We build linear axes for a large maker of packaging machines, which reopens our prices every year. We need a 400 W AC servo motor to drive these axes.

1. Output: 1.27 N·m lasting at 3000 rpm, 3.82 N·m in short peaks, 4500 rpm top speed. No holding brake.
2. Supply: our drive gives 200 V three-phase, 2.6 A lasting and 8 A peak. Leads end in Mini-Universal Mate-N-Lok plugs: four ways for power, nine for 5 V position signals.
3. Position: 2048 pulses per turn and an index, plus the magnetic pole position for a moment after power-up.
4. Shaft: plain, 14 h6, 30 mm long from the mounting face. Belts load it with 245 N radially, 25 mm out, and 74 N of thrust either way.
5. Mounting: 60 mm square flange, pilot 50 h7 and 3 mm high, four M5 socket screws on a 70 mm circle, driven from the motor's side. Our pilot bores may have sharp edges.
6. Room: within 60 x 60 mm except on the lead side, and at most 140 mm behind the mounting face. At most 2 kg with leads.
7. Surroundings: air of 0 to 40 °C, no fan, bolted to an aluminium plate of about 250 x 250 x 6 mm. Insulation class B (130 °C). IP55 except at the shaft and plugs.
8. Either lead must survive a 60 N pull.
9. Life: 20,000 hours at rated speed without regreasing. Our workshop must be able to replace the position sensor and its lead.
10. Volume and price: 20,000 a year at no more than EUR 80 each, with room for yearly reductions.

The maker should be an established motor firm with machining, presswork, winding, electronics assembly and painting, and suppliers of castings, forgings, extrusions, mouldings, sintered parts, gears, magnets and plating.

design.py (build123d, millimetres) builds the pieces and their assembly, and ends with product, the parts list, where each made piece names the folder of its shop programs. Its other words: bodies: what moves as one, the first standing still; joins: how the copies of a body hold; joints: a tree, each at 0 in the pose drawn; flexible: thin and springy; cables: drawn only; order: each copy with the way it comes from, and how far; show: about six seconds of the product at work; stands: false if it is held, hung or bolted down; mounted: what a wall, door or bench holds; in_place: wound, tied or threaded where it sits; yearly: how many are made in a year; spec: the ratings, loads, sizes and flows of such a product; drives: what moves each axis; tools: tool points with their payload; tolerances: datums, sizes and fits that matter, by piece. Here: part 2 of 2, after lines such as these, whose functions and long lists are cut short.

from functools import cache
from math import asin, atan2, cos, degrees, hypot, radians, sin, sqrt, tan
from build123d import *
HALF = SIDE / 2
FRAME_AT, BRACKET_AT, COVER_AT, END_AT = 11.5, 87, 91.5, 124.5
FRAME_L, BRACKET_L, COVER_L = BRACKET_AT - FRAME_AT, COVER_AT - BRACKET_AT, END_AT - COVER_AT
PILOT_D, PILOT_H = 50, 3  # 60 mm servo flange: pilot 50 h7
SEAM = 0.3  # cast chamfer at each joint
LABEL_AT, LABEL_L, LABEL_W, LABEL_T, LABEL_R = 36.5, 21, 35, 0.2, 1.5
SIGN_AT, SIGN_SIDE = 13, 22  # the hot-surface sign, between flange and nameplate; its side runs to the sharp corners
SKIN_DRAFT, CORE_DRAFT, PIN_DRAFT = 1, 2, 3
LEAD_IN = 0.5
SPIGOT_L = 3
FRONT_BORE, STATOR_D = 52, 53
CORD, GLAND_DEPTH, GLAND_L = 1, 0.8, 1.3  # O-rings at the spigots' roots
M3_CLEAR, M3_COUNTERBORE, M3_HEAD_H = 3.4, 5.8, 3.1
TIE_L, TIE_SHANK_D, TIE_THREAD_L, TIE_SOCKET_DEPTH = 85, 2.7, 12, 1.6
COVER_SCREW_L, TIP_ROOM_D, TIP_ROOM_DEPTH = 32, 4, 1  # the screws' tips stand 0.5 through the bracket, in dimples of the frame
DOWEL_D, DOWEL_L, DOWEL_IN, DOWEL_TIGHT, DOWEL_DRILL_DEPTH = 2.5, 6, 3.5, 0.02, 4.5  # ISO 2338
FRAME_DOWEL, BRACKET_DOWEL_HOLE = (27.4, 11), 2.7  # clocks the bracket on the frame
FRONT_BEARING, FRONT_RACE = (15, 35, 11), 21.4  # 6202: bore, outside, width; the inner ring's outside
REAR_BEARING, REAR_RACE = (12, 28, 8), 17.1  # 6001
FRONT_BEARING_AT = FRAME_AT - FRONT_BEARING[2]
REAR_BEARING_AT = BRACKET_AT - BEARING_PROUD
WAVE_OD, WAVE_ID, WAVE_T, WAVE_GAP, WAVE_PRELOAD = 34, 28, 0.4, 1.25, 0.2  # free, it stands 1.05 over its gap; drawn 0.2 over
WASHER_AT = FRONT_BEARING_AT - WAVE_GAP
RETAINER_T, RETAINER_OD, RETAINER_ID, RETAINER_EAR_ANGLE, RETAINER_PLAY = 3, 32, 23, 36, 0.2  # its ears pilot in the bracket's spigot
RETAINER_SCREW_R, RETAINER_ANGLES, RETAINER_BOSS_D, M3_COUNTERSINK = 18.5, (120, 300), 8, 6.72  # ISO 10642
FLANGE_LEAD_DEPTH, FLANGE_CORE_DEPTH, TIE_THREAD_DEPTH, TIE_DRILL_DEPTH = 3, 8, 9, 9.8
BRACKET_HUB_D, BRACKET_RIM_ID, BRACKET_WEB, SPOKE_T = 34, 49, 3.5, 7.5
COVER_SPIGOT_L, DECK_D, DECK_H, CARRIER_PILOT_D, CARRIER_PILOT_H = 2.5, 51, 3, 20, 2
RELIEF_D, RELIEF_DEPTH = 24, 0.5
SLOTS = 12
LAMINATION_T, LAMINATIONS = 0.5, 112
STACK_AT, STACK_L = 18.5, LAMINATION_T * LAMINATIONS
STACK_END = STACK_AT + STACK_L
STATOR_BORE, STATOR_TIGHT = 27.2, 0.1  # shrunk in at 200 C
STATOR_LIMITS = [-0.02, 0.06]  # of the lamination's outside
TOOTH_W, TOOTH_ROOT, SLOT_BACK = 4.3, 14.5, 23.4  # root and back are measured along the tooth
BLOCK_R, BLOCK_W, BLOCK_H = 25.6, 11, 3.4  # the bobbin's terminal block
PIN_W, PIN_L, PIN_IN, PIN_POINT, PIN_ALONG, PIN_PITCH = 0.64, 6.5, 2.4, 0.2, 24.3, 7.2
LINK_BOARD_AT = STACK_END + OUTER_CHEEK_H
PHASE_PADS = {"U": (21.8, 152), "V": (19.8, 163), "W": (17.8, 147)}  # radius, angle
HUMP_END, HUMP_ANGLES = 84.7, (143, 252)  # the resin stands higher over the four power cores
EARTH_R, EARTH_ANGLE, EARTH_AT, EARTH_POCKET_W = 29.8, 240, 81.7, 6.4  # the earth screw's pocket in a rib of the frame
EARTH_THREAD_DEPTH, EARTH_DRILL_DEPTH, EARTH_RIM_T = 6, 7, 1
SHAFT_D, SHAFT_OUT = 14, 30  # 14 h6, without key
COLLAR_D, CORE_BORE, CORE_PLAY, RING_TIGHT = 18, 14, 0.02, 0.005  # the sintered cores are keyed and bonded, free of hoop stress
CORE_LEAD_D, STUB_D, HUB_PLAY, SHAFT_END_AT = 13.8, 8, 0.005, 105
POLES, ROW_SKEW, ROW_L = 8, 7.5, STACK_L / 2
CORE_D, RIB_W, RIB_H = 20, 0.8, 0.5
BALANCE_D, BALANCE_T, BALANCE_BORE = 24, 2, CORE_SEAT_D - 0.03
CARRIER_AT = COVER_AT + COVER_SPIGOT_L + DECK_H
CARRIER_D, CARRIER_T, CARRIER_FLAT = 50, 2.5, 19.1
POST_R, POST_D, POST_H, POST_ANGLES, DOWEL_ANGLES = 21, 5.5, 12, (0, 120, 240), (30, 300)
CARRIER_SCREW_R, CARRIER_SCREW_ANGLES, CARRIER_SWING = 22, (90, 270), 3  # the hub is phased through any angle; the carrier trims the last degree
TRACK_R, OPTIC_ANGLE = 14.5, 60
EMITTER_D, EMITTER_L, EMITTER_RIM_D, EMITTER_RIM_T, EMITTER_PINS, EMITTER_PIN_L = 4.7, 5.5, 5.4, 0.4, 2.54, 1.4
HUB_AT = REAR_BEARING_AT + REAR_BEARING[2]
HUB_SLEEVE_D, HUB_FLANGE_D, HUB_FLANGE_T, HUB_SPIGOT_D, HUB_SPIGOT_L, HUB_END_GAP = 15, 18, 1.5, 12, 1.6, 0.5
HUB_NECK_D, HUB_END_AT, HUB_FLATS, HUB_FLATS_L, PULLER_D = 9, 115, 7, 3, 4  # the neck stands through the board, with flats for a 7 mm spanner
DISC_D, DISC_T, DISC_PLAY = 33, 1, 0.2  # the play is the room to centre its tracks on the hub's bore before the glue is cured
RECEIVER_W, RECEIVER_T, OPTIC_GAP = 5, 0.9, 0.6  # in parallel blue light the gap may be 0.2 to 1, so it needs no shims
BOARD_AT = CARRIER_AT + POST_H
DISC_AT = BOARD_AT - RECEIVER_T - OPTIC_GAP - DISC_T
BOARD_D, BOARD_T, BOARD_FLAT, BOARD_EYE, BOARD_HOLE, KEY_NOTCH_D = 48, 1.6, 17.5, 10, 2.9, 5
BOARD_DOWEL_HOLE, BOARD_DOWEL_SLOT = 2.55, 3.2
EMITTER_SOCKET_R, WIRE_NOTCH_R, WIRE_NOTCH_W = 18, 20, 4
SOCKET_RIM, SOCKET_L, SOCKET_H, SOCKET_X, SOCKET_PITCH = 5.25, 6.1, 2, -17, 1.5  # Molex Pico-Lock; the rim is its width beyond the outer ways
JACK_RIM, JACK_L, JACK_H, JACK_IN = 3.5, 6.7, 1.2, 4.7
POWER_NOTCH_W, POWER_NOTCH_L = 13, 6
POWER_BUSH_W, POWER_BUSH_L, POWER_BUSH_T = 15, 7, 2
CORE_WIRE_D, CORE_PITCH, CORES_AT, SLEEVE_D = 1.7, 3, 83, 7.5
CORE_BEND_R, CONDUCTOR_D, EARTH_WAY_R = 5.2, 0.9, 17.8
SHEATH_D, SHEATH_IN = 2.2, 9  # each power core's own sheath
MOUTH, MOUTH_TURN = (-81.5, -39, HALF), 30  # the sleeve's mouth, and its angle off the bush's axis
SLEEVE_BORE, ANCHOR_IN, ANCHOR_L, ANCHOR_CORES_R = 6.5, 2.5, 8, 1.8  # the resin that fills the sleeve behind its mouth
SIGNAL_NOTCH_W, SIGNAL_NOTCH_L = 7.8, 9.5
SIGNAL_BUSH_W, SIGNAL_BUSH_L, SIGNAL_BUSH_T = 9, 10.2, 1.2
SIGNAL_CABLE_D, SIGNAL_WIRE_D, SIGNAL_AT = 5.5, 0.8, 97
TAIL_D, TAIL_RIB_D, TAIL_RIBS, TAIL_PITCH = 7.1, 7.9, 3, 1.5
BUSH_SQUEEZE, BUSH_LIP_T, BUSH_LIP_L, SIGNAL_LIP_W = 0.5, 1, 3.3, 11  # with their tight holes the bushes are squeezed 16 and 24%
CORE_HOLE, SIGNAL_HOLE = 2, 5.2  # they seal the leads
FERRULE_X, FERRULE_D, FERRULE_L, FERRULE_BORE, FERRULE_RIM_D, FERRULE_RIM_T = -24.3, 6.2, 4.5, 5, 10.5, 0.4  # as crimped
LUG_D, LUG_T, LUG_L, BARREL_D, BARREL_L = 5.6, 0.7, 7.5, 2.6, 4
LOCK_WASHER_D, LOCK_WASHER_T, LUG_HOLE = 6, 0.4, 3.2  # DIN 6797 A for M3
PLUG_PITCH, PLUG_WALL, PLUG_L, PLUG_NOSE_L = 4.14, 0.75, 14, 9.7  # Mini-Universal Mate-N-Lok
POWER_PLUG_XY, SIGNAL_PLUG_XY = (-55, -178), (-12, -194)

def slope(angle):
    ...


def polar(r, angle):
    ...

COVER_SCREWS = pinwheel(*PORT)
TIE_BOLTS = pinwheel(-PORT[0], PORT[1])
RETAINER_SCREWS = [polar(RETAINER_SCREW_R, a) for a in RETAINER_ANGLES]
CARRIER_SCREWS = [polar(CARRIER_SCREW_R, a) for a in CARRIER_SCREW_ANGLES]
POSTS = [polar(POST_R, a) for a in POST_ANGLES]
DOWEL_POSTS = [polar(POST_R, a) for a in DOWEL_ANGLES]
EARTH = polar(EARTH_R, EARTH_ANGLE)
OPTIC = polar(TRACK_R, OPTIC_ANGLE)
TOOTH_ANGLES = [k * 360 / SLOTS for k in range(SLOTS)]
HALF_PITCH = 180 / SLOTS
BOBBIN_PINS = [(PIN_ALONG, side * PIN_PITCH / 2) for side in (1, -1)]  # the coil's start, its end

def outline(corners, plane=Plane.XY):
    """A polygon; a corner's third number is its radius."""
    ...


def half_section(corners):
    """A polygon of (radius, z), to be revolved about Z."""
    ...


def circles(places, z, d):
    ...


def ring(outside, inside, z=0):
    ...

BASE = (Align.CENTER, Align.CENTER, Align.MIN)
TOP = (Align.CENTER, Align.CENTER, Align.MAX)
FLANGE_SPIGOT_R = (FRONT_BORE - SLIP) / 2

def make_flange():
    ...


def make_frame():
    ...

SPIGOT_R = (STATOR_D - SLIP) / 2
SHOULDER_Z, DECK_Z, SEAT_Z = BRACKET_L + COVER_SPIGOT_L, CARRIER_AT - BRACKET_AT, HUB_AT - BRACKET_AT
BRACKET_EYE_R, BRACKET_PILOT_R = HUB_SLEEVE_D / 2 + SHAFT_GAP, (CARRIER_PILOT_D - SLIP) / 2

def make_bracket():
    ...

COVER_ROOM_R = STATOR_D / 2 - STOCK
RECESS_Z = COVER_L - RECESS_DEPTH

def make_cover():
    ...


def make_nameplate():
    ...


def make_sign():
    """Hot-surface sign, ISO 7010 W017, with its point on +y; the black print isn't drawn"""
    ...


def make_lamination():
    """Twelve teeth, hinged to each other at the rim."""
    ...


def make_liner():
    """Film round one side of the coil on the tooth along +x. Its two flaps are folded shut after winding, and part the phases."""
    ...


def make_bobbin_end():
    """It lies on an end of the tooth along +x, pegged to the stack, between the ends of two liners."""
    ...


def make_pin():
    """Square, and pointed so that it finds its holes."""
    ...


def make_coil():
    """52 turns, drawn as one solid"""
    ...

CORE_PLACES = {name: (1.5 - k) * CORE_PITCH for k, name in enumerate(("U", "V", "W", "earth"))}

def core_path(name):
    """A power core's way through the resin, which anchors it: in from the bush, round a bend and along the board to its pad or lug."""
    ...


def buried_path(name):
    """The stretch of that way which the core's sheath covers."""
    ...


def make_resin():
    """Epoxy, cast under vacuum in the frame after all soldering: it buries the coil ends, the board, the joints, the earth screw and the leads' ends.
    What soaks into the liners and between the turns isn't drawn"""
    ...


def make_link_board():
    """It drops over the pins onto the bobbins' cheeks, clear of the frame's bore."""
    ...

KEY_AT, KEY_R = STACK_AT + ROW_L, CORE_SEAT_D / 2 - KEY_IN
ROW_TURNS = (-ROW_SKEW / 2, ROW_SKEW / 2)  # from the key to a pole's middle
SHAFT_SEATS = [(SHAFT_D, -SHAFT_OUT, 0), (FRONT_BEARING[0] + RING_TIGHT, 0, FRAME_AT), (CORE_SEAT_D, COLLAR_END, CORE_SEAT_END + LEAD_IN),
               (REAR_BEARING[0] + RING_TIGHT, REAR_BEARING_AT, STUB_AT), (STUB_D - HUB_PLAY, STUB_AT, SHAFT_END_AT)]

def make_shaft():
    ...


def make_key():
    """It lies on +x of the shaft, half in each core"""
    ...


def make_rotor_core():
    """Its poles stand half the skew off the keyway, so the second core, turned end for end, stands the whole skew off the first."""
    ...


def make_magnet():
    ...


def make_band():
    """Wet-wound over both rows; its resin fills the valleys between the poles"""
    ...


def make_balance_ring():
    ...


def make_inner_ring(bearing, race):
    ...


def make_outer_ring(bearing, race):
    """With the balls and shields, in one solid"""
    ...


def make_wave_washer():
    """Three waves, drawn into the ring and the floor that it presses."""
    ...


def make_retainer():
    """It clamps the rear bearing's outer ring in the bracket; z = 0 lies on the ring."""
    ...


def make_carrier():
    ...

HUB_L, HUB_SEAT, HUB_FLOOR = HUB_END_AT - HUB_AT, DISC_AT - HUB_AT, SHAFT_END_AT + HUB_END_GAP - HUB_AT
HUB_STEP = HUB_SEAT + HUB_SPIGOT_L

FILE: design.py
HUB_SLEEVE = [(HUB_SLEEVE_D / 2 - SEAM, 0), (HUB_SLEEVE_D / 2, SEAM), (HUB_SLEEVE_D / 2, HUB_SEAT - HUB_FLANGE_T), (HUB_FLANGE_D / 2, HUB_SEAT - HUB_FLANGE_T)]
HUB_NECK = [(HUB_SPIGOT_D / 2, HUB_STEP - SEAM), (HUB_SPIGOT_D / 2 - SEAM, HUB_STEP), (HUB_NECK_D / 2, HUB_STEP), (HUB_NECK_D / 2, HUB_L - SEAM), (HUB_NECK_D / 2 - SEAM, HUB_L)]
HUB_BORE = [(STUB_D / 2 + LEAD_IN, 0), (STUB_D / 2, LEAD_IN), (STUB_D / 2, HUB_FLOOR)]


def make_hub():
    """The central screw draws its sleeve against the rear bearing's inner ring. That screw passes through an M4 thread, in which a puller screw jacks the hub off."""
    with BuildPart() as hub:
        revolve(half_section([*HUB_SLEEVE, (HUB_FLANGE_D / 2, HUB_SEAT), (HUB_SPIGOT_D / 2, HUB_SEAT), *HUB_NECK, (0, HUB_L), (0, HUB_FLOOR), *HUB_BORE[::-1]]), Axis.Z)
        Hole(PULLER_D / 2)  # M4
        with Locations((0, 0, HUB_L)), PolarLocations(HUB_FLATS / 2, 2):
            Box(HUB_NECK_D, HUB_NECK_D, HUB_FLATS_L, align=(Align.MIN, Align.CENTER, Align.MAX), mode=Mode.SUBTRACT)
    return hub.part


def make_disc():
    with BuildPart() as disc:
        extrude(ring(DISC_D, HUB_SPIGOT_D + DISC_PLAY), DISC_T)
    return disc.part


def make_emitter():
    """TO-18 can with a lens; its rim lies under z = 0."""
    with BuildPart() as emitter:
        Cylinder(EMITTER_D / 2, EMITTER_L, align=BASE)
        fillet(emitter.edges().sort_by(Axis.Z)[-1], 1.5)
        Cylinder(EMITTER_RIM_D / 2, EMITTER_RIM_T, align=TOP)
        with GridLocations(0, EMITTER_PINS, 1, 2):
            Cylinder(0.25, EMITTER_RIM_T + EMITTER_PIN_L, align=TOP)
    return emitter.part


def make_receiver():
    """Its photodiodes are a grating of the disc's own pitch, so it needs no reticle."""
    with BuildPart() as receiver:
        Box(RECEIVER_W, RECEIVER_W, RECEIVER_T, align=TOP)
    return receiver.part


def beside_optic(r, across):
    """A point at radius r on the emitter's line, shifted sideways."""
    c, s = polar(1, OPTIC_ANGLE)
    return r * c - across * s, r * s + across * c


DOWEL_LINE = sum(DOWEL_ANGLES) / 2 - 90  # the direction from one dowel to the other


def board_face():
    """Round, with a flat for the cable, an eye for the hub's neck, a notch for the emitter's wires and two for a key to reach the carrier's screws."""
    with BuildSketch() as face:
        add(ring(BOARD_D, BOARD_EYE))
        split(bisect_by=Plane.YZ.offset(-BOARD_FLAT))
        for angle in CARRIER_SCREW_ANGLES:
            with PolarLocations(CARRIER_SCREW_R + KEY_NOTCH_D / 2, 1, angle):
                SlotCenterToCenter(KEY_NOTCH_D, KEY_NOTCH_D, mode=Mode.SUBTRACT)
        with PolarLocations(WIRE_NOTCH_R + WIRE_NOTCH_W, 1, OPTIC_ANGLE):
            SlotCenterToCenter(WIRE_NOTCH_W, WIRE_NOTCH_W, mode=Mode.SUBTRACT)
    return face.sketch


def make_encoder_board():
    """A hole and a slot on the carrier's dowels put the receiver over the disc's tracks."""
    with BuildPart() as board:
        with BuildSketch():
            add(board_face())
            with Locations(DOWEL_POSTS[0]):
                Circle(BOARD_DOWEL_HOLE / 2, mode=Mode.SUBTRACT)
            with Locations(DOWEL_POSTS[1]):
                SlotOverall(BOARD_DOWEL_SLOT, BOARD_DOWEL_HOLE, rotation=DOWEL_LINE, mode=Mode.SUBTRACT)
        extrude(amount=BOARD_T)
        with Locations(*POSTS):
            Hole(BOARD_HOLE / 2)
    return board.part


def make_socket(ways):
    with BuildPart() as socket:
        Box(SOCKET_L, (ways - 1) * SOCKET_PITCH + SOCKET_RIM, SOCKET_H, align=(Align.MIN, Align.CENTER, Align.MIN))
        with Locations((JACK_IN - JACK_L, 0, SOCKET_H / 2)):
            add(make_jack(ways), mode=Mode.SUBTRACT)
    return socket.part


def make_jack(ways):
    """The plug on the encoder cable's inner end, or on the emitter's wires; the wires leave at x = 0."""
    width = (ways - 1) * SOCKET_PITCH + JACK_RIM
    with BuildPart() as jack:
        Box(JACK_L, width, JACK_H, align=(Align.MIN, Align.CENTER, Align.CENTER))
        with Locations((0, 0, JACK_H / 2)):
            Box(JACK_L, width / 3, JACK_H / 4, align=(Align.MIN, Align.CENTER, Align.CENTER))
    return jack.part


# ---------------------------------------------------------------- bushes, lug and plugs
OUTWARD = Plane((-HALF, 0, 0), x_dir=(0, 1, 0), z_dir=(-1, 0, 0))  # the face that the leads leave; its y is -z


def bush_lip():
    """The power bush's lip, inside the frame's bore"""
    with BuildPart() as lip:
        with BuildSketch(Plane.XY.offset(HUMP_END - BRACKET_AT)):
            add(ring(STATOR_D, STATOR_D - 2 * BUSH_LIP_T))
            with Locations((-HALF, 0)):
                Rectangle(HALF, POWER_BUSH_W, mode=Mode.INTERSECT)
        extrude(amount=-BUSH_LIP_L)
    return lip.part


def make_power_bush():
    """Slides into the frame's notch; z = 0 is the frame's rear end. It is squeezed alike by the notch's floor and by the bracket."""
    proud = BUSH_SQUEEZE / 2
    with BuildPart() as bush:
        with Locations((-HALF, 0, proud)):
            Box(HALF / 4, POWER_NOTCH_W + BUSH_SQUEEZE, POWER_NOTCH_L + BUSH_SQUEEZE, align=(Align.MIN, Align.CENTER, Align.MAX))
        revolve(half_section([(0, proud), (STATOR_D / 2 + GLAND_DEPTH, proud), (STATOR_D / 2 + GLAND_DEPTH, -GLAND_L), (STATOR_D / 2, -GLAND_L),
                              (STATOR_D / 2, -POWER_BUSH_L), (0, -POWER_BUSH_L)]), Axis.Z, mode=Mode.SUBTRACT)
        add(bush_lip())
        with BuildSketch(OUTWARD), Locations((0, POWER_BUSH_L / 2)):
            RectangleRounded(POWER_BUSH_W, POWER_BUSH_L, LEAD_IN)
        extrude(amount=POWER_BUSH_T)
        with BuildSketch(OUTWARD), Locations(*[(y, BRACKET_AT - CORES_AT) for y in CORE_PLACES.values()]):
            Circle(CORE_HOLE / 2)
        extrude(amount=HALF / 4, both=True, mode=Mode.SUBTRACT)
    return bush.part


# The sleeve's resin in the motor's coordinates: z runs out along the lead, and x along the bush's row of holes
ANCHOR = Plane((MOUTH[1], HALF - MOUTH[2], -MOUTH[0]), x_dir=(0, 1, 0), z_dir=Vector(-1, 0, 0).rotate(Axis.Y, -MOUTH_TURN)).offset(ANCHOR_IN)
ANCHOR_HOLES = {name: polar(ANCHOR_CORES_R, angle) for name, angle in zip(CORE_PLACES, (0, 270, 90, 180))}


@cache
def lead_path(name):
    """A power core's way out: through the bush, by two bends from the row into the bundle, and through the sleeve's resin."""
    y, entry = CORE_PLACES[name], ANCHOR.from_local_coords(ANCHOR_HOLES[name])
    leaving, out = Vector(-HALF - POWER_BUSH_T, y, CORES_AT), Vector(-1, 0, 0)
    span, both, turn = entry - leaving, out + ANCHOR.z_dir, 2 * (1 - out.dot(ANCHOR.z_dir))
    tangent = (sqrt(span.dot(both) ** 2 + turn * span.dot(span)) - span.dot(both)) / turn  # the same length for both bends
    middle = (leaving + entry + (out - ANCHOR.z_dir) * tangent) / 2
    with BuildLine() as path:
        Line((-HALF, y, CORES_AT), leaving)
        last = TangentArc(leaving, middle, tangent=out)
        TangentArc(middle, entry, tangent=last % 1)
        Line(entry, entry + ANCHOR.z_dir * ANCHOR_L)
    return path.wire()


def make_sheath(name):
    """A power core's second insulation, in its colour. One end is cast into the stator and the other into the sleeve, so its glass braid ties the two."""
    with BuildPart() as sheath:
        path = Wire([*buried_path(name).edges(), *lead_path(name).edges()])
        with BuildSketch(Plane(path @ 0, z_dir=path % 0)):
            add(ring(SHEATH_D, CORE_WIRE_D))
        sweep(path=path)
    return sheath.part


def make_sleeve_resin():
    """Cast in the power lead's sleeve round the four sheaths: it holds the sleeve and shuts its mouth"""
    with BuildPart() as resin:
        Cylinder(SLEEVE_BORE / 2, ANCHOR_L, align=BASE)
        extrude(circles(ANCHOR_HOLES.values(), 0, SHEATH_D), ANCHOR_L, mode=Mode.SUBTRACT)
    return resin.part


def make_signal_bush():
    """Slides into the cover's notch; z = 0 is the cover's mouth."""
    face = OUTWARD.shift_origin((-HALF, 0, SIGNAL_AT - COVER_AT))
    lip_r = COVER_ROOM_R - SIGNAL_LIP_W * slope(CORE_DRAFT)
    with BuildPart() as bush:
        with Locations((-HALF, 0, 0)):
            Box(HALF / 4, SIGNAL_NOTCH_W + BUSH_SQUEEZE, SIGNAL_NOTCH_L + BUSH_SQUEEZE, align=(Align.MIN, Align.CENTER, Align.MIN))
        revolve(half_section([(0, 0), (STATOR_D / 2 + GLAND_DEPTH, 0), (STATOR_D / 2 + GLAND_DEPTH, GLAND_L), (STATOR_D / 2, GLAND_L), (STATOR_D / 2, SPIGOT_L),
                              (lip_r, SPIGOT_L), (lip_r, SIGNAL_LIP_W), (0, SIGNAL_LIP_W)]), Axis.Z, mode=Mode.SUBTRACT)
        with BuildSketch(Plane.XY.offset(SPIGOT_L)):
            Circle(lip_r)
            with Locations((FERRULE_X, 0)):
                Rectangle(HALF, SIGNAL_LIP_W, align=(Align.MAX, Align.CENTER), mode=Mode.INTERSECT)
        extrude(amount=SIGNAL_LIP_W - SPIGOT_L)
        with BuildSketch(OUTWARD), Locations((0, -SIGNAL_BUSH_L / 2)):
            RectangleRounded(SIGNAL_BUSH_W, SIGNAL_BUSH_L, LEAD_IN)
        extrude(amount=SIGNAL_BUSH_T)
        # ribbed tail
        with Locations(face.offset(SIGNAL_BUSH_T)):
            Cylinder(TAIL_D / 2, TAIL_RIBS * TAIL_PITCH, align=BASE)
            with Locations(*[(0, 0, (k + 1) * TAIL_PITCH) for k in range(TAIL_RIBS)]):
                Cylinder(TAIL_RIB_D / 2, 0.6 * TAIL_PITCH, align=TOP)
        with Locations(face):
            Cylinder(SIGNAL_HOLE / 2, HALF, mode=Mode.SUBTRACT)
        with Locations(face.offset(-HALF - FERRULE_X)):
            Cylinder(FERRULE_D / 2, 2 * FERRULE_L, mode=Mode.SUBTRACT)
    return bush.part


def make_ferrule():
    """Crimped on the encoder cable's jacket and folded-back braid. Its rim, wider than the cover's notch, takes a pull into the bracket and the cover"""
    with BuildPart() as ferrule:
        extrude(ring(FERRULE_RIM_D, FERRULE_BORE), FERRULE_RIM_T)
        extrude(ring(FERRULE_D, FERRULE_BORE), -FERRULE_L)
    return ferrule.part


def make_lug():
    """Ring terminal; it hangs under z = 0, with its barrel along +x."""
    with BuildPart() as lug:
        with BuildSketch():
            Circle(LUG_D / 2)
            Rectangle(LUG_L - BARREL_L / 2, BARREL_D * 0.7, align=(Align.MIN, Align.CENTER))
            Circle(LUG_HOLE / 2, mode=Mode.SUBTRACT)
        extrude(amount=-LUG_T)
        with BuildSketch(Plane.YZ.offset(LUG_L)), Locations((0, -BARREL_D / 2)):
            Circle(BARREL_D / 2)
            Circle(CORE_WIRE_D / 2, mode=Mode.SUBTRACT)
        extrude(amount=-BARREL_L)
    return lug.part


def make_lock_washer():
    """Its twisted teeth are drawn flat"""
    with BuildPart() as washer:
        with BuildSketch():
            add(ring(LOCK_WASHER_D, LUG_HOLE))
            with PolarLocations(LOCK_WASHER_D / 2, 8):
                Rectangle(1.4, 0.9, mode=Mode.SUBTRACT)
        extrude(amount=-LOCK_WASHER_T)
    return washer.part


def plug_side(rows):
    return rows * PLUG_PITCH + 2 * PLUG_WALL


def make_plug(rows):
    """A latching plug of rows x rows contacts; the wires enter at x = 0; the crimped pins aren't drawn"""
    side = plug_side(rows)
    with BuildPart() as plug:
        with BuildSketch(Plane.YZ):
            RectangleRounded(side, side, PLUG_WALL)
        extrude(amount=PLUG_L)
        with BuildSketch(Plane.YZ.offset(PLUG_L)), GridLocations(PLUG_PITCH, PLUG_PITCH, rows, rows):
            RectangleRounded(PLUG_PITCH - PLUG_WALL, PLUG_PITCH - PLUG_WALL, LEAD_IN)
            Circle(1, mode=Mode.SUBTRACT)
        extrude(amount=PLUG_NOSE_L)
        latch = [(6, 0), (8, 0), (8, 1.5), (17, 1.5), (17, 0.3), (20, 1.5), (20, 2.5), (1, 2.5), (1, 1.5), (6, 1.5)]
        extrude(outline([(x, side / 2 + z) for x, z in latch], Plane.XZ), PLUG_PITCH / 2, both=True)
    return plug.part


# ---------------------------------------------------------------- screws and O-rings
SOCKET_HEADS = {2.5: (4.5, 2), 3: (5.5, 2.5)}  # ISO 4762: head, key
PAN_HEAD_H = 2.4  # ISO 7045 M3


def make_socket_screw(d, length):
    head, key = SOCKET_HEADS[d]
    with BuildPart() as screw:
        Cylinder(head / 2, d, align=BASE)
        Cylinder(d / 2, length, align=TOP)
        chamfer([screw.edges().sort_by(Axis.Z)[k] for k in (0, -1)], d / 10)
        with BuildSketch(Plane.XY.offset(d)):
            RegularPolygon(key / 2, 6, major_radius=False)
        extrude(amount=-0.55 * d, mode=Mode.SUBTRACT)
    return screw.part


def make_tie_bolt():
    """A socket screw longer than stock ones, with a rolled M3 thread"""
    with BuildPart() as bolt:
        head, key = SOCKET_HEADS[3]
        Cylinder(head / 2, 3, align=BASE)
        chamfer(bolt.edges().sort_by(Axis.Z)[-1], SEAM)
        Cylinder(TIE_SHANK_D / 2, TIE_L, align=TOP)
        with Locations((0, 0, -TIE_L)):
            Cylinder(3 / 2, TIE_THREAD_L, align=BASE)
        with BuildSketch(Plane.XY.offset(3)):
            RegularPolygon(key / 2, 6, major_radius=False)
        extrude(amount=-TIE_SOCKET_DEPTH, mode=Mode.SUBTRACT)
    return bolt.part


def make_pan_screw(length):
    """ISO 7045 M3"""
    with BuildPart() as screw:
        revolve(half_section([(0, -length), (1.15, -length), (1.5, 0.35 - length), (1.5, 0), (2.8, 0), (2.8, PAN_HEAD_H, 1.3), (0, PAN_HEAD_H)]), Axis.Z)
        with BuildSketch(Plane.XY.offset(PAN_HEAD_H)):
            Rectangle(3, 0.7)
            Rectangle(0.7, 3)
        extrude(amount=-1.4, mode=Mode.SUBTRACT)
    return screw.part


def make_countersunk_screw(length):
    """ISO 10642 M3"""
    with BuildPart() as screw:
        revolve(half_section([(0, -length), (1.2, -length), (1.5, 0.3 - length), (1.5, 1.5 - M3_COUNTERSINK / 2), (M3_COUNTERSINK / 2, 0), (0, 0)]), Axis.Z)
        with BuildSketch():
            RegularPolygon(1, 6, major_radius=False)
        extrude(amount=-1.3, mode=Mode.SUBTRACT)
    return screw.part


def make_dowel():
    with BuildPart() as dowel:
        Cylinder(DOWEL_D / 2, DOWEL_L, align=BASE)
        chamfer(dowel.edges().filter_by(GeomType.CIRCLE), SEAM)
    return dowel.part


def make_o_ring(bore):
    with BuildPart() as o_ring:
        Torus((bore + CORD) / 2, CORD / 2)
    return o_ring.part


# ---------------------------------------------------------------- places
def at(depth, xy=(0, 0), turn=0):
    """A place in the motor, which lies on the floor with its shaft toward +x and its leads toward -y."""
    return Location(Plane((0, 0, HALF), x_dir=(0, 1, 0), z_dir=(-1, 0, 0))) * Pos(*xy, depth) * Rot(0, 0, turn)


FORWARD = Rot(180, 0, 0)
POWER_PLUG = Vector(*POWER_PLUG_XY, plug_side(2) / 2)
SIGNAL_PLUG = Vector(*SIGNAL_PLUG_XY, plug_side(3) / 2)
JACK_X, JACK_AT = SOCKET_X + JACK_IN - JACK_L, BOARD_AT + BOARD_T + SOCKET_H / 2
EMITTER_JACK_R = EMITTER_SOCKET_R + JACK_L - JACK_IN

if __name__ == "__main__":
    lamination, liner, bobbin_end, pin, coil = make_lamination(), make_liner(), make_bobbin_end(), make_pin(), make_coil()
    rotor_core, magnet, balance_ring = make_rotor_core(), make_magnet(), make_balance_ring()
    tie_bolt, encoder_screw, dowel = make_tie_bolt(), make_socket_screw(2.5, 8), make_dowel()
    cover_screw, retainer_screw, rear_seal = make_pan_screw(COVER_SCREW_L), make_countersunk_screw(10), make_o_ring(STATOR_D)
    assembly = Compound(children=[
        at(FRAME_AT) * make_frame(),  # Frame-1
        at(0) * make_flange(),  # Flange-1
        at(BRACKET_AT) * make_bracket(),  # Rear bracket-1
        at(COVER_AT) * make_cover(),  # Encoder cover-1
        Pos(-LABEL_AT - LABEL_L / 2, -HALF, HALF) * Rot(90, 0, 0) * make_nameplate(),  # Nameplate-1
        Pos(-SIGN_AT - SIGN_SIDE / 2, -HALF, HALF) * Rot(90, 0, 0) * make_sign(),  # Hot surface sign-1
        *[at(STACK_AT + k * LAMINATION_T) * lamination for k in range(LAMINATIONS)],  # Stator lamination
        *[at(STACK_AT + STACK_L / 2, turn=a) * side * liner for a in TOOTH_ANGLES for side in (Rot(), FORWARD)],  # Slot liner
        *[at(STACK_AT, turn=a) * FORWARD * bobbin_end for a in TOOTH_ANGLES],  # Bobbin end
        *[at(STACK_END, turn=a) * bobbin_end for a in TOOTH_ANGLES],  # Bobbin end
        *[at(STACK_END + BLOCK_H - PIN_IN, turn=a) * Pos(*xy) * pin for a in TOOTH_ANGLES for xy in BOBBIN_PINS],  # Terminal pin
        *[at(STACK_AT, turn=a) * coil for a in TOOTH_ANGLES],  # Coil
        at(0) * make_resin(),  # Stator resin-1
        at(LINK_BOARD_AT) * make_link_board(),  # Connection board-1
        at(0) * make_shaft(),  # Shaft-1
        at(KEY_AT) * make_key(),  # Rotor key-1
        at(STACK_AT) * rotor_core,  # Rotor core-1
        at(STACK_END) * FORWARD * rotor_core,  # Rotor core-2
        *[at(STACK_AT + row * ROW_L, turn=ROW_TURNS[row] + k * 360 / POLES) * magnet for row in range(2) for k in range(POLES)],  # Magnet
        at(STACK_AT) * make_band(),  # Magnet band-1
        at(STACK_AT) * FORWARD * balance_ring,  # Balance ring-1
        at(STACK_END + BALANCE_T) * FORWARD * balance_ring,  # Balance ring-2

        at(FRONT_BEARING_AT) * make_inner_ring(FRONT_BEARING, FRONT_RACE),  # Front bearing inner ring-1
        at(FRONT_BEARING_AT) * make_outer_ring(FRONT_BEARING, FRONT_RACE),  # Front bearing outer ring-1
        at(REAR_BEARING_AT) * make_inner_ring(REAR_BEARING, REAR_RACE),  # Rear bearing inner ring-1
        at(REAR_BEARING_AT) * make_outer_ring(REAR_BEARING, REAR_RACE),  # Rear bearing outer ring-1
        at(WASHER_AT) * make_wave_washer(),  # Wave washer-1
        at(REAR_BEARING_AT, turn=RETAINER_ANGLES[0]) * FORWARD * make_retainer(),  # Bearing retainer-1
        *[at(REAR_BEARING_AT - RETAINER_T, xy) * FORWARD * retainer_screw for xy in RETAINER_SCREWS],  # Retainer screw, thread lock
        *[at(COVER_AT - M3_HEAD_H, xy) * tie_bolt for xy in TIE_BOLTS],  # Tie bolt
        *[at(COVER_AT + RECESS_Z, xy) * cover_screw for xy in COVER_SCREWS],  # Cover screw
        at(FRAME_AT + GLAND_L / 2) * make_o_ring(FRONT_BORE),  # Flange O-ring-1
        at(BRACKET_AT - GLAND_L / 2) * rear_seal,  # Bracket O-ring-1
        at(COVER_AT + GLAND_L / 2) * rear_seal,  # Bracket O-ring-2
        at(EARTH_AT, EARTH, EARTH_ANGLE - 180) * FORWARD * make_lug(),  # Earth lug-1
        at(EARTH_AT + LUG_T, EARTH) * FORWARD * make_lock_washer(),  # Earth washer-1
        at(EARTH_AT + LUG_T + LOCK_WASHER_T, EARTH) * make_pan_screw(6),  # Earth screw-1
        at(BRACKET_AT - DOWEL_IN, FRAME_DOWEL) * dowel,  # Dowel-1
        *[at(BOARD_AT - DOWEL_IN, xy) * dowel for xy in DOWEL_POSTS],  # Dowel
        at(CARRIER_AT) * make_carrier(),  # Encoder carrier-1
        at(CARRIER_AT + CARRIER_T, OPTIC, OPTIC_ANGLE) * make_emitter(),  # Emitter-1
        at(HUB_AT) * make_hub(),  # Disc hub-1
        at(DISC_AT) * make_disc(),  # Code disc-1
        at(HUB_END_AT) * make_socket_screw(3, 16),  # Hub screw, thread lock-1
        at(BOARD_AT) * make_encoder_board(),  # Encoder board-1
        at(BOARD_AT, OPTIC, OPTIC_ANGLE) * make_receiver(),  # Receiver-1
        at(BOARD_AT + BOARD_T, (SOCKET_X, 0)) * make_socket(9),  # Board socket-1
        at(JACK_AT, (JACK_X, 0)) * make_jack(9),  # Board plug-1
        at(BOARD_AT + BOARD_T, polar(EMITTER_SOCKET_R, OPTIC_ANGLE), OPTIC_ANGLE + 180) * make_socket(2),  # Emitter socket-1
        at(JACK_AT, polar(EMITTER_JACK_R, OPTIC_ANGLE), OPTIC_ANGLE + 180) * make_jack(2),  # Emitter plug-1
        *[at(CARRIER_AT + CARRIER_T, xy) * encoder_screw for xy in CARRIER_SCREWS],  # Encoder screw, thread lock
        *[at(BOARD_AT + BOARD_T, xy) * encoder_screw for xy in POSTS],  # Encoder screw, thread lock
        at(BRACKET_AT) * make_power_bush(),  # Power bush-1
        at(0) * make_sheath("U"),  # Core sheath U-1
        at(0) * make_sheath("V"),  # Core sheath V-1
        at(0) * make_sheath("W"),  # Core sheath W-1
        at(0) * make_sheath("earth"),  # Core sheath earth-1
        at(0) * ANCHOR.location * make_sleeve_resin(),  # Sleeve resin-1
        at(COVER_AT) * make_signal_bush(),  # Encoder bush-1
        at(SIGNAL_AT, (FERRULE_X, 0)) * Rot(0, 90, 0) * make_ferrule(),  # Cable ferrule-1
        Pos(POWER_PLUG) * Rot(0, 0, 180) * make_plug(2),  # Power plug-1
        Pos(SIGNAL_PLUG) * Rot(0, 0, 180) * make_plug(3),  # Encoder plug-1
    ])


# ---------------------------------------------------------------- wiring
def inside(x, y, depth):
    return Vector(-depth, x, HALF - y)


def way(x, y, z):
    """A direction in a piece's coordinates."""
    return Vector(-z, x, -y).normalized()


def course(points, first, last):
    """Points with the heading of a smooth lead through them."""
    points = [Vector(p) for p in points]
    headings = [((b - a).normalized() + (c - b).normalized()).normalized() for a, b, c in zip(points, points[1:], points[2:])]
    return list(zip(points, [Vector(first).normalized(), *headings, Vector(last).normalized()]))


def reverse(stations):
    return [(point, -heading) for point, heading in stations[::-1]]


def cable(d, finish, stations):
    return {"d": d, "finish": finish, "through": [["stator", [round(v, 2) for v in point], [round(v, 3) for v in heading]] for point, heading in stations]}


OUT, ALONG, UP = Vector(0, -1, 0), Vector(1, 0, 0), Vector(0, 0, 1)
JACKET_END, WIRE_BEND_R = FERRULE_X + FERRULE_RIM_T, 2.5
BARE = 14  # of cores between a sleeve and its plug
MOUTH_WAY = way(*ANCHOR.z_dir)
SLEEVE = [(Vector(MOUTH), MOUTH_WAY),
          *course([inside(*ANCHOR.offset(ANCHOR_L).origin), (-41, -80, 28), (-15, -100, 29.5), (20, -118.5, 29), (35.5, -136, 26), (35, -159, 21), (18, -174, 15), (-5, -178, 11),
                   POWER_PLUG + ALONG * BARE], MOUTH_WAY, -ALONG)]
JACKET = course([(-SIGNAL_AT, -HALF - 6, HALF), (-91.5, -49.5, 29), (-77, -64, 24), (-35, -92, 20), (-8, -106, 20), (26, -113.5, 20), (50, -126, 16), (60, -152, 12),
                 (51, -179, 9), (27, -192, 7), SIGNAL_PLUG + ALONG * BARE], OUT, -ALONG)


def power_core(name, across, up):
    """From its terminal, through the bush and the sleeve, to its place in the plug."""
    inner, outer = ([(inside(*(edge @ t)), way(*(edge % t))) for edge in path.order_edges() for t in ((0.5, 1) if edge.length > CORE_BEND_R else (1,))]
                    for path in (core_path(name), lead_path(name)))
    sleeved = [(point + (UP.cross(heading) * across + UP * up) * CORE_WIRE_D * 0.55, heading) for point, heading in SLEEVE[2:]]
    return [*reverse(inner), *outer, *sleeved, (POWER_PLUG + Vector(0, -across, up) * PLUG_PITCH / 2, -ALONG)]


def phase_end(name):
    """The core's stripped end, turned down through its hole in the board"""
    return [(inside(*polar(*PHASE_PADS[name]), depth), ALONG) for depth in (CORES_AT, LINK_BOARD_AT)]


def signal_core(k):
    """From the board's plug, down past the board's flat, into the cable's jacket."""
    column, row, step = 1 - k // 3, k % 3 - 1, SIGNAL_WIRE_D * 1.05
    y, foot, depth = (4 - k) * SOCKET_PITCH, JACKET_END + (1 - row) * step, SIGNAL_AT + row * step
    return [(inside(JACK_X, y, JACK_AT), OUT), (inside(JACK_X - WIRE_BEND_R, y, JACK_AT - WIRE_BEND_R), ALONG),
            (inside(foot + WIRE_BEND_R, column * step, depth + WIRE_BEND_R), ALONG),
            (inside(foot, column * step, depth), OUT), (inside(JACKET_END - 1, column * step, depth), OUT)]


def signal_tail(k):
    """From the jacket's outer end to its place in the plug."""
    place = Vector(0, k // 3 - 1, k % 3 - 1)
    return [(JACKET[-1][0] + place * SIGNAL_WIRE_D, -ALONG), (SIGNAL_PLUG + place * PLUG_PITCH, -ALONG)]


def emitter_wire(side):
    """From a pin of the emitter, out through the carrier's wire way, up through the board's notch and into its plug."""
    across, close, low = side * EMITTER_PINS / 2, side * SOCKET_PITCH / 2, CARRIER_AT + CARRIER_T - EMITTER_PIN_L
    radial, riser = way(*polar(1, OPTIC_ANGLE), 0), EMITTER_JACK_R + WIRE_BEND_R
    return [(inside(*beside_optic(TRACK_R, across), low), radial), (inside(*beside_optic(EMITTER_JACK_R, across), low), radial),
            (inside(*beside_optic(riser, across), low + WIRE_BEND_R), -ALONG), (inside(*beside_optic(riser, close), JACK_AT - WIRE_BEND_R), -ALONG),
            (inside(*beside_optic(EMITTER_JACK_R, close), JACK_AT), -radial)]


SIGNAL_COLOURS = ["blue", "white", "yellow", "white", "green", "white", "black", "red", "grey"]  # A, /A, B, /B, Z, /Z, 0 V, +5 V, shield


# ---------------------------------------------------------------- product
def copies(name, count, first=1):
    return [f"{name}-{k}" for k in range(first, first + count)]


def made(folder, material, finish, **more):
    return {"folder": folder, "material": material, "finish": finish, **more}


def thread(male, d, pitch, xy, start, end):
    return {"male": male, "d": d, "pitch": pitch, "from": [*xy, start], "to": [*xy, end]}


def fit(d, z, size, position=0.02, ra=1.6):
    """A round seat on the piece's axis."""
    return {"at": [d / 2, 0, z], "size": size, "position": position, "ra": ra}


def level(x, z, band=0.05):
    """A face's height over the datum face."""
    return {"at": [x, 0, z], "place": band}


def drawing(seat, register, *features):
    return {"general": "ISO 2768-mK", "datums": [seat, register], "features": list(features)}


def from_rear(names, travel):
    return {"put": names, "from": [-1, 0, 0], "travel": travel}


def from_front(names, travel):
    return {"put": names, "from": [1, 0, 0], "travel": travel}


BLACK = "#1c1d20 paint"
STACK, LINERS, COILS, MAGNETS = copies("Stator lamination", LAMINATIONS), copies("Slot liner", 2 * SLOTS), copies("Coil", SLOTS), copies("Magnet", 2 * POLES)
FRONT_ENDS, REAR_ENDS, PINS = copies("Bobbin end", SLOTS), copies("Bobbin end", SLOTS, first=SLOTS + 1), copies("Terminal pin", 2 * SLOTS)
CORE_FINISH = {"U": "red plastic", "V": "white plastic", "W": "blue plastic", "earth": "#8cc63c plastic"}
SHEATHS = [f"Core sheath {name}-1" for name in CORE_PLACES]
FRONT_RINGS, REAR_RINGS = ([f"{end} bearing {side} ring-1" for side in ("inner", "outer")] for end in ("Front", "Rear"))

product = {
    "name": "AC servo motor, 400 W, 60 mm flange",
    "yearly": 20000,
    "pieces": {
        "Frame": made("frame", "aluminium 6063-T6", BLACK, threads=[thread(False, 3, 0.5, EARTH, EARTH_AT - FRAME_AT, EARTH_AT - FRAME_AT - EARTH_THREAD_DEPTH)]),
        "Flange": made("flange", "aluminium A380", BLACK, threads=[thread(False, 3, 0.5, xy, FRAME_AT - FLANGE_LEAD_DEPTH, FRAME_AT - TIE_THREAD_DEPTH) for xy in TIE_BOLTS]),
        "Rear bracket": made("bracket", "aluminium A380", BLACK),
        "Encoder cover": made("cover", "aluminium A380", BLACK),
        "Tie bolt": made("tie_bolt", "bolt steel 23MnB4", "blackened steel", threads=[thread(True, 3, 0.5, (0, 0), TIE_THREAD_L - TIE_L, -TIE_L)]),
        "Nameplate": made("nameplate", "PET", "white plastic"),
        "Hot surface sign": made("sign", "PET", "yellow plastic"),
        "Stator lamination": made("lamination", "electrical steel M400-50A", "steel"),
        "Slot liner": made("liner", "PET", "white plastic"),  # oriented polyester film of class B, as the motor is rated
        "Bobbin end": made("bobbin_end", "PBT-GF30 V0", "#e6dfc8 plastic"),
        "Connection board": made("link_board", "FR4", "green plastic"),
        "Shaft": made("shaft", "steel C45", "steel"),
        "Rotor core": made("rotor_core", "sintered steel", "steel"),
        "Balance ring": made("balance_ring", "brass C360", "brass"),
        "Bearing retainer": made("retainer", "steel DC01", "zinc steel"),
        "Encoder carrier": made("carrier", "aluminium A380", "aluminium"),
        "Disc hub": made("hub", "aluminium 6061-T6", "aluminium"),
        "Encoder board": made("encoder_board", "FR4", "green plastic"),
        "Power bush": made("power_bush", "rubber HNBR", "black rubber"),
        "Encoder bush": made("signal_bush", "rubber HNBR", "black rubber"),
        "Coil": {"bought": "enamelled copper winding wire 0.55 mm, grade 1, class F, 52 turns", "material": "copper", "finish": "copper", "grams": 15.4},
        "Terminal pin": {"bought": "square terminal pin 0.64 x 6.5, tinned", "material": "phosphor bronze", "finish": "tin", "grams": 0.02},
        "Stator resin": {"bought": "epoxy potting resin, class F", "material": "epoxy", "finish": "clear", "grams": 20},
        **{f"Core sheath {name}": {"bought": f"acrylic-coated glass braid sleeving 1.7 x 0.25, 2.5 kV, class F, colour of core {name}", "material": "glass fabric",
                                   "finish": finish, "grams": 0.07} for name, finish in CORE_FINISH.items()},
        "Sleeve resin": {"bought": "flexible epoxy potting resin, to 130 C", "material": "epoxy", "finish": "black plastic", "grams": 0.2},
        "Rotor key": {"bought": "parallel key DIN 6885 A 2 x 2 x 20", "material": "steel C45", "finish": "steel", "grams": 0.6},
        "Dowel": {"bought": "ISO2338 2.5x6"},
        "Magnet": {"bought": "NdFeB arc magnet N48SH, 28 x 8 x 3, nickel-plated", "material": "NdFeB", "finish": "nickel", "grams": 4.4},
        "Magnet band": {"bought": "glass-fibre epoxy banding tape", "material": "epoxy", "finish": "clear", "grams": 7},
        "Front bearing inner ring": {"bought": "BEARING 6202", "grams": 14},
        "Front bearing outer ring": {"bought": "BEARING 6202", "grams": 31},
        "Rear bearing inner ring": {"bought": "BEARING 6001", "grams": 7},
        "Rear bearing outer ring": {"bought": "BEARING 6001", "grams": 15},
        "Wave washer": {"bought": "bearing preload wave washer 34 x 28 x 0.4, 2.3 free, 45 N at 1.5", "material": "spring steel", "finish": "blackened steel", "grams": 1, "flexible": True},
        "Cover screw": {"bought": "ISO7045 M3x32", "finish": "blackened steel"},
        "Retainer screw, thread lock": {"bought": "ISO10642 M3x10"},
        "Earth screw": {"bought": "ISO7045 M3x6"},
        "Earth washer": {"bought": "toothed lock washer DIN 6797 A, M3", "material": "spring steel", "finish": "zinc steel", "grams": 0.05},
        "Hub screw, thread lock": {"bought": "ISO4762 M3x16"},
        "Encoder screw, thread lock": {"bought": "ISO4762 M2.5x8"},
        "Flange O-ring": {"bought": "ORING 52x1", "material": "rubber HNBR"},
        "Bracket O-ring": {"bought": "ORING 53x1", "material": "rubber HNBR"},
        "Earth lug": {"bought": "ring terminal M3 for 0.5 mm2, tinned", "material": "copper", "finish": "tin", "grams": 0.23},
        "Cable ferrule": {"bought": "flanged crimp ferrule for 5.5 mm cable, tinned", "material": "brass C260", "finish": "tin", "grams": 0.6},
        "Code disc": {"bought": "encoder code disc 33 x 12.2 x 1, chrome on glass, 2048 lines, index and three pole tracks", "material": "glass", "finish": "clear", "grams": 2},
        "Emitter": {"bought": "blue LED 460 nm 20 mA, TO-18 with collimating lens, to 125 C", "finish": "brass", "grams": 0.3},
        "Receiver": {"bought": "phased-array encoder sensor 5 V, QFN32, to 120 C: six differential channels, hysteresis, LED control", "finish": "black plastic", "grams": 0.1},
        "Board socket": {"bought": "Molex Pico-Lock socket 504050-0991, 9 ways, 1 A, to 150 C", "material": "PA6", "finish": "#e8e0c8 plastic", "grams": 0.4},
        "Board plug": {"bought": "Molex Pico-Lock plug 504051-0901, 9 ways, 1 A, to 150 C", "material": "PA6", "finish": "white plastic", "grams": 0.3},
        "Emitter socket": {"bought": "Molex Pico-Lock socket 504050-0291, 2 ways, 1 A, to 150 C", "material": "PA6", "finish": "#e8e0c8 plastic", "grams": 0.15},
        "Emitter plug": {"bought": "Molex Pico-Lock plug 504051-0201, 2 ways, 1 A, to 150 C", "material": "PA6", "finish": "white plastic", "grams": 0.1},
        "Power plug": {"bought": "Mini-Universal Mate-N-Lok plug 172167-1, 4 ways, 600 V 9 A", "material": "PA6", "finish": "white plastic", "grams": 3},
        "Encoder plug": {"bought": "Mini-Universal Mate-N-Lok plug 172169-1, 9 ways", "material": "PA6", "finish": "white plastic", "grams": 6},
    },
    "bodies": {
        "stator": ["Frame-1"],
        "rotor": ["Shaft-1", "Rotor key-1", *copies("Rotor core", 2), *MAGNETS, "Magnet band-1", *copies("Balance ring", 2), FRONT_RINGS[0], REAR_RINGS[0],
                  "Disc hub-1", "Code disc-1", "Hub screw, thread lock-1"],
    },
    "joins": [
        *[[a, b, "weld"] for a, b in zip(STACK, STACK[1:])],
        *[[name, "Frame-1", "press"] for name in STACK],  # the hot frame is shrunk on the whole stack
        *[[name, "Stator resin-1", "glue"] for name in [*COILS, *FRONT_ENDS, *REAR_ENDS, "Connection board-1", "Frame-1"]],
        *[[name, resin, "glue"] for name in SHEATHS for resin in ("Stator resin-1", "Sleeve resin-1")],  # cast in at both ends
        *[[name, REAR_ENDS[k // 2], "press"] for k, name in enumerate(PINS)],
        *[[name, COILS[k // 2], "solder"] for k, name in enumerate(PINS)],
        *[[name, "Connection board-1", "solder"] for name in PINS],
        ["Dowel-1", "Frame-1", "press"],
        *[[name, "Encoder carrier-1", "press"] for name in copies("Dowel", 2, first=2)],
        *[[name, "Shaft-1", "glue"] for name in copies("Rotor core", 2)],  # retaining compound for 175 C; the key carries the torque
        *[[name, "Shaft-1", "press"] for name in [*copies("Balance ring", 2), FRONT_RINGS[0], REAR_RINGS[0]]],  # the brass rings go on hot
        *[[name, f"Rotor core-{k // POLES + 1}", "glue"] for k, name in enumerate(MAGNETS)],
        *[["Magnet band-1", name, "glue"] for name in MAGNETS],
        ["Code disc-1", "Disc hub-1", "glue"],
        ["Emitter-1", "Encoder carrier-1", "glue"],
        *[[name, "Encoder board-1", "solder"] for name in ("Receiver-1", "Board socket-1", "Emitter socket-1")],
        *[[f"{name} plug-1", f"{name} socket-1", "press"] for name in ("Board", "Emitter")],  # they latch; the latch isn't drawn
        ["Nameplate-1", "Frame-1", "glue"],
        ["Hot surface sign-1", "Frame-1", "glue"],
    ],
    "joints": [{"name": "shaft", "type": "hinge", "on": "stator", "moves": "rotor", "at": [0, 0, HALF], "axis": [1, 0, 0]}],
    # Direct drive across an air gap of 0.4 mm: 2.1 ohms a phase and, with the magnets at 110 C, 1.33 N m at 2.6 A and 3.9 N m at 8 A
    "drives": [{"joint": "shaft", "by": ["Stator resin-1", "Magnet band-1"], "rated": 1.27, "peak": 3.82, "speed": 4500 * 6, "brake": False}],
    "tools": [{"on": "Shaft-1", "at": [25, 0, HALF], "payload_kg": 25}],
    # Rails, both from the machine's drive, which also holds the fuses, the overload trip, the stop button and the contactor:
    #   200 V three-phase, 2.6 A lasting, 8 A peak: power plug 1 U red, 2 V white, 3 W blue -> 0.5 mm2 cores for 150 C -> connection board -> coils, in star
    #   earth: power plug 4, green-yellow -> lug, screwed to bare metal of the frame
    #   5 V, 0.15 A with the lines terminated: encoder plug 8 and 7 -> encoder cable for 125 C -> board plug -> encoder board -> receiver, which regulates the emitter through its plug
    #   emitter plug: 1 red, to the anode; 2 black, to the cathode; both wires for 125 C
    #   A, B and index: receiver -> selector -> line driver -> encoder plug 1 to 6; the shield is way 9. Selector and line driver have still to be designed
    "cables": [
        cable(CORE_WIRE_D, CORE_FINISH["U"], power_core("U", -1, -1)),
        cable(CORE_WIRE_D, CORE_FINISH["V"], power_core("V", 1, -1)),
        cable(CORE_WIRE_D, CORE_FINISH["W"], power_core("W", -1, 1)),
        cable(CORE_WIRE_D, CORE_FINISH["earth"], power_core("earth", 1, 1)),
        *[cable(CONDUCTOR_D, "tin", phase_end(name)) for name in PHASE_PADS],
        cable(SLEEVE_D, "black plastic", SLEEVE),  # PVC tube, bonded to the sleeve resin; a pull on it goes through the cores' sheaths into the stator resin
        cable(SIGNAL_CABLE_D, "black rubber", [(inside(JACKET_END, 0, SIGNAL_AT), OUT), *JACKET]),  # its cores are drawn only where they leave it
        *[cable(SIGNAL_WIRE_D, f"{colour} plastic", signal_core(k)) for k, colour in enumerate(SIGNAL_COLOURS)],
        *[cable(SIGNAL_WIRE_D, f"{colour} plastic", signal_tail(k)) for k, colour in enumerate(SIGNAL_COLOURS)],
        cable(SIGNAL_WIRE_D, "red plastic", emitter_wire(-1)),
        cable(SIGNAL_WIRE_D, "black plastic", emitter_wire(1)),
    ],
    "order": [
        {"group": "stator", "steps": [
            {"put": STACK[:1]},
            *[from_rear([name], 5) for name in STACK[1:]],
            from_rear(LINERS[0::2], 65),  # the welded stack now lies opened out at its hinges
            from_rear(LINERS[1::2], 65),
            from_front(FRONT_ENDS, 10),
            from_rear(REAR_ENDS, 10),
            from_rear(PINS, 10),
            {"put": COILS, "in_place": "wound"}]},  # the ends are soldered to the pins, the liners shut, and the stack rolled up and welded at its seam
        {"group": "bracket", "steps": [
            {"put": ["Rear bracket-1"]},
            from_front(REAR_RINGS, 15),
            from_front(["Bearing retainer-1"], 10),
            from_front(copies("Retainer screw, thread lock", 2), 15),  # 0.4 N m
            from_front(["Bracket O-ring-1"], 10)]},
        {"group": "rotor", "steps": [
            {"put": ["Shaft-1"]},
            from_rear(["Balance ring-1"], 90),
            {"put": ["Rotor key-1"], "from": list(way(1, 0, 0)), "travel": 10},
            from_rear(["Rotor core-1"], 90),
            from_rear(["Rotor core-2"], 60),
            *[{"put": [name], "from": list(way(*polar(1, ROW_TURNS[k // POLES] + k * 360 / POLES), 0)), "travel": 15} for k, name in enumerate(MAGNETS)],
            from_rear(["Balance ring-2"], 35),
            {"put": ["Magnet band-1"], "in_place": "wound"},
            from_rear(["@bracket"], 25)]},  # pressed by the bearing's inner ring, with a tube through the bracket's eye
        {"group": "flange", "steps": [{"put": ["Flange-1"]}, from_rear(["Wave washer-1", "Flange O-ring-1"], 20)]},
        {"group": "carrier", "steps": [{"put": ["Encoder carrier-1"]}, from_rear(copies("Dowel", 2, first=2), 10), from_front(["Emitter-1"], 10)]},
        # The hub turns on an arbor under a camera, and the disc is nudged until its tracks run true to 0.005; then ultraviolet light cures the glue
        {"group": "disc", "steps": [{"put": ["Disc hub-1"]}, from_rear(["Code disc-1"], 12)]},
        {"group": "board", "steps": [{"put": ["Encoder board-1"]}, from_front(["Receiver-1"], 5), from_rear(["Board socket-1", "Emitter socket-1"], 5)]},
        # The sheathed cores are threaded through the bush and the sleeve, and the sleeve's mouth is potted in a jig
        {"group": "power lead", "steps": [{"put": ["Power bush-1"]}, *[{"put": [name], "in_place": "threaded"} for name in SHEATHS],
                                          {"put": ["Sleeve resin-1"], "in_place": "poured"}]},
        {"put": ["Frame-1"]},
        from_rear(["@stator"], 80),  # a fixture holds the frame by its flats and the stack by its seam
        from_rear(["Connection board-1"], 10),
        from_rear(["@power lead"], 12),  # finished and tested; the three phases are soldered to the board
        from_rear(["Earth lug-1"], 10),
        from_rear(["Earth washer-1"], 10),
        from_rear(["Earth screw-1"], 15),  # 0.8 N m
        {"put": ["Stator resin-1"], "in_place": "poured"},
        from_rear(["Dowel-1"], 10),
        from_rear(["@rotor"], 125),  # no wire ties it to the stator
        from_front(FRONT_RINGS, 45),  # with the shaft's rear end on the anvil
        from_front(["@flange"], 50),
        from_rear(copies("Tie bolt", 4), 100),  # 1 N m, crosswise
        from_rear(["@carrier"], 15),
        from_rear(copies("Encoder screw, thread lock", 2), 20),
        from_rear(["@disc"], 20),
        from_rear(["@board"], 10),
        from_rear(copies("Encoder screw, thread lock", 3, first=3), 12),
        {"put": ["Emitter plug-1"], "from": list(way(*polar(1, OPTIC_ANGLE), 0)), "travel": 10},
        # Phasing: direct current from U to V locks the rotor; a spanner turns the hub until the powered board shows the edge of
        # pole track U, and holds it there while the screw gets 1 N m. The carrier's slots trim what is left, against the back voltage.
        from_rear(["Hub screw, thread lock-1"], 20),
        from_rear(["Bracket O-ring-2"], 25),
        # The encoder cable comes with its plug, ferrule and bush on; the cover's open notch then slides over the bush
        {"group": "cable end", "steps": [{"put": ["Cable ferrule-1"]}, {"put": ["Encoder bush-1"], "from": [0, -1, 0], "travel": 10}]},
        from_rear(["@cable end"], 10),
        {"put": ["Board plug-1"], "from": [0, -1, 0], "travel": 20},
        from_rear(["Encoder cover-1"], 30),
        from_rear(copies("Cover screw", 4), 45),
        {"put": ["Nameplate-1", "Hot surface sign-1"], "from": [0, -1, 0], "travel": 10},
        {"put": ["Power plug-1", "Encoder plug-1"], "from": [1, 0, 0], "travel": 20},
    ],
    "show": [*[{"move": {"shaft": 90 * k}, "seconds": 0.5} for k in range(1, 5)],
             {"move": {"shaft": 1800}, "seconds": 2, "steady": True}, {"move": {"shaft": 0}, "seconds": 2}],
    "tolerances": {
        "Shaft": drawing([COLLAR_D / 2 - LEAD_IN, 0, FRAME_AT], [SHAFT_SEATS[1][0] / 2, 0, FRAME_AT / 2],
                         *[fit(d, (3 * start + end) / 4, size, 0.01, 0.4) for (d, start, end), size in zip(SHAFT_SEATS, ("h6", "js5", "js5", "js5", "h5"))],
                         level(CORE_LEAD_D / 2 - SEAM, REAR_BEARING_AT, 0.1)),
        "Flange": drawing([HALF - 2, 0, 0], [PILOT_D / 2, 0, -PILOT_H / 2],
                          fit(PILOT_D, -PILOT_H / 2, "h7"), fit(FRONT_BEARING[1], FRAME_AT / 2, "H7", ra=0.8), fit(2 * FLANGE_SPIGOT_R, FRAME_AT + 1, "js6"),
                          level(WAVE_ID / 2, WASHER_AT), level(HALF - 2, FRAME_AT)),
        "Frame": drawing([HALF - 1, 0, 0], [FRONT_BORE / 2, 0, SPIGOT_L], fit(FRONT_BORE, SPIGOT_L, "H7"), fit(STATOR_D, FRAME_L / 2, "H6"),
                         fit(FRONT_BORE + 2 * GLAND_DEPTH, GLAND_L / 2, "H9", 0.05), fit(STATOR_D + 2 * GLAND_DEPTH, FRAME_L - GLAND_L / 2, "H9", 0.05),
                         level(HALF - 1, FRAME_L, 0.1)),
        "Rear bracket": drawing([HALF - 1, 0, 0], [SPIGOT_R, 0, -1],
                                fit(2 * SPIGOT_R, -1, "js6"), fit(REAR_BEARING[1], 1, "H7", ra=0.8), fit(2 * BRACKET_PILOT_R, DECK_Z + 1, "js6"),
                                level(BRACKET_HUB_D / 2 - 1, 0), level(RELIEF_D / 2 + 1, SEAT_Z), level(POST_R, DECK_Z)),
        "Encoder cover": drawing([HALF - 1, 0, 0], [STATOR_D / 2, 0, SPIGOT_L - 1],
                                 fit(STATOR_D, SPIGOT_L - 1, "H8"), fit(STATOR_D + 2 * GLAND_DEPTH, GLAND_L / 2, "H9", 0.05)),
        "Stator lamination": {"datums": [[TOOTH_ROOT, 0, 0], [STATOR_BORE / 2, 0, LAMINATION_T / 2]],
                              "features": [{"at": [*polar((STATOR_D + STATOR_TIGHT) / 2, HALF_PITCH / 2), LAMINATION_T / 2], "size": STATOR_LIMITS}]},
        "Rotor core": drawing([0, CORE_D / 2 - 1, 0], [0, CORE_BORE / 2, ROW_L / 2], {**fit(CORE_BORE, ROW_L / 2, "H6", ra=0.8), "at": [0, CORE_BORE / 2, ROW_L / 2]}),
        "Balance ring": drawing([BALANCE_D / 2 - 1, 0, 0], [BALANCE_BORE / 2, 0, BALANCE_T / 2], fit(BALANCE_BORE, BALANCE_T / 2, "H6")),
        "Disc hub": drawing([HUB_SLEEVE_D / 2 - 1, 0, 0], [STUB_D / 2, 0, HUB_FLOOR / 2],
                            fit(STUB_D, HUB_FLOOR / 2, "H6"), fit(HUB_SPIGOT_D, HUB_SEAT + DISC_T / 2, "h8"), level(HUB_FLANGE_D / 2 - 1, HUB_SEAT)),
        "Encoder carrier": drawing([POST_R, 0, 0], [CARRIER_PILOT_D / 2, 0, CARRIER_T / 2], fit(CARRIER_PILOT_D, CARRIER_T / 2, "H7"), level(POST_R + POST_D / 3, POST_H),
                                   *[{"at": [*xy, POST_H - 1], "size": "H7", "position": 0.05} for xy in DOWEL_POSTS]),
    },
    "stands": False,
    "mounted": ["Flange-1"],
    "spec": {
        # The mass includes both leads; the watts are at the shaft; IP55 holds except at the shaft and the plugs
        "grams": 1700, "volts": 200, "watts": 400, "ip": 55, "rpm": 4500, "celsius": [0, 40],
        "mates": [["Flange-1", "PCD 70"]],
        "loads": [{"on": "Shaft-1", "newtons": 245, "way": [0, 0, -1], "at": [25, 0, HALF]},
                  {"on": "Shaft-1", "newtons": 74, "way": [-1, 0, 0], "at": [SHAFT_OUT, 0, HALF]},
                  {"joint": "shaft", "newton_metres": 3.82}],
    },
}
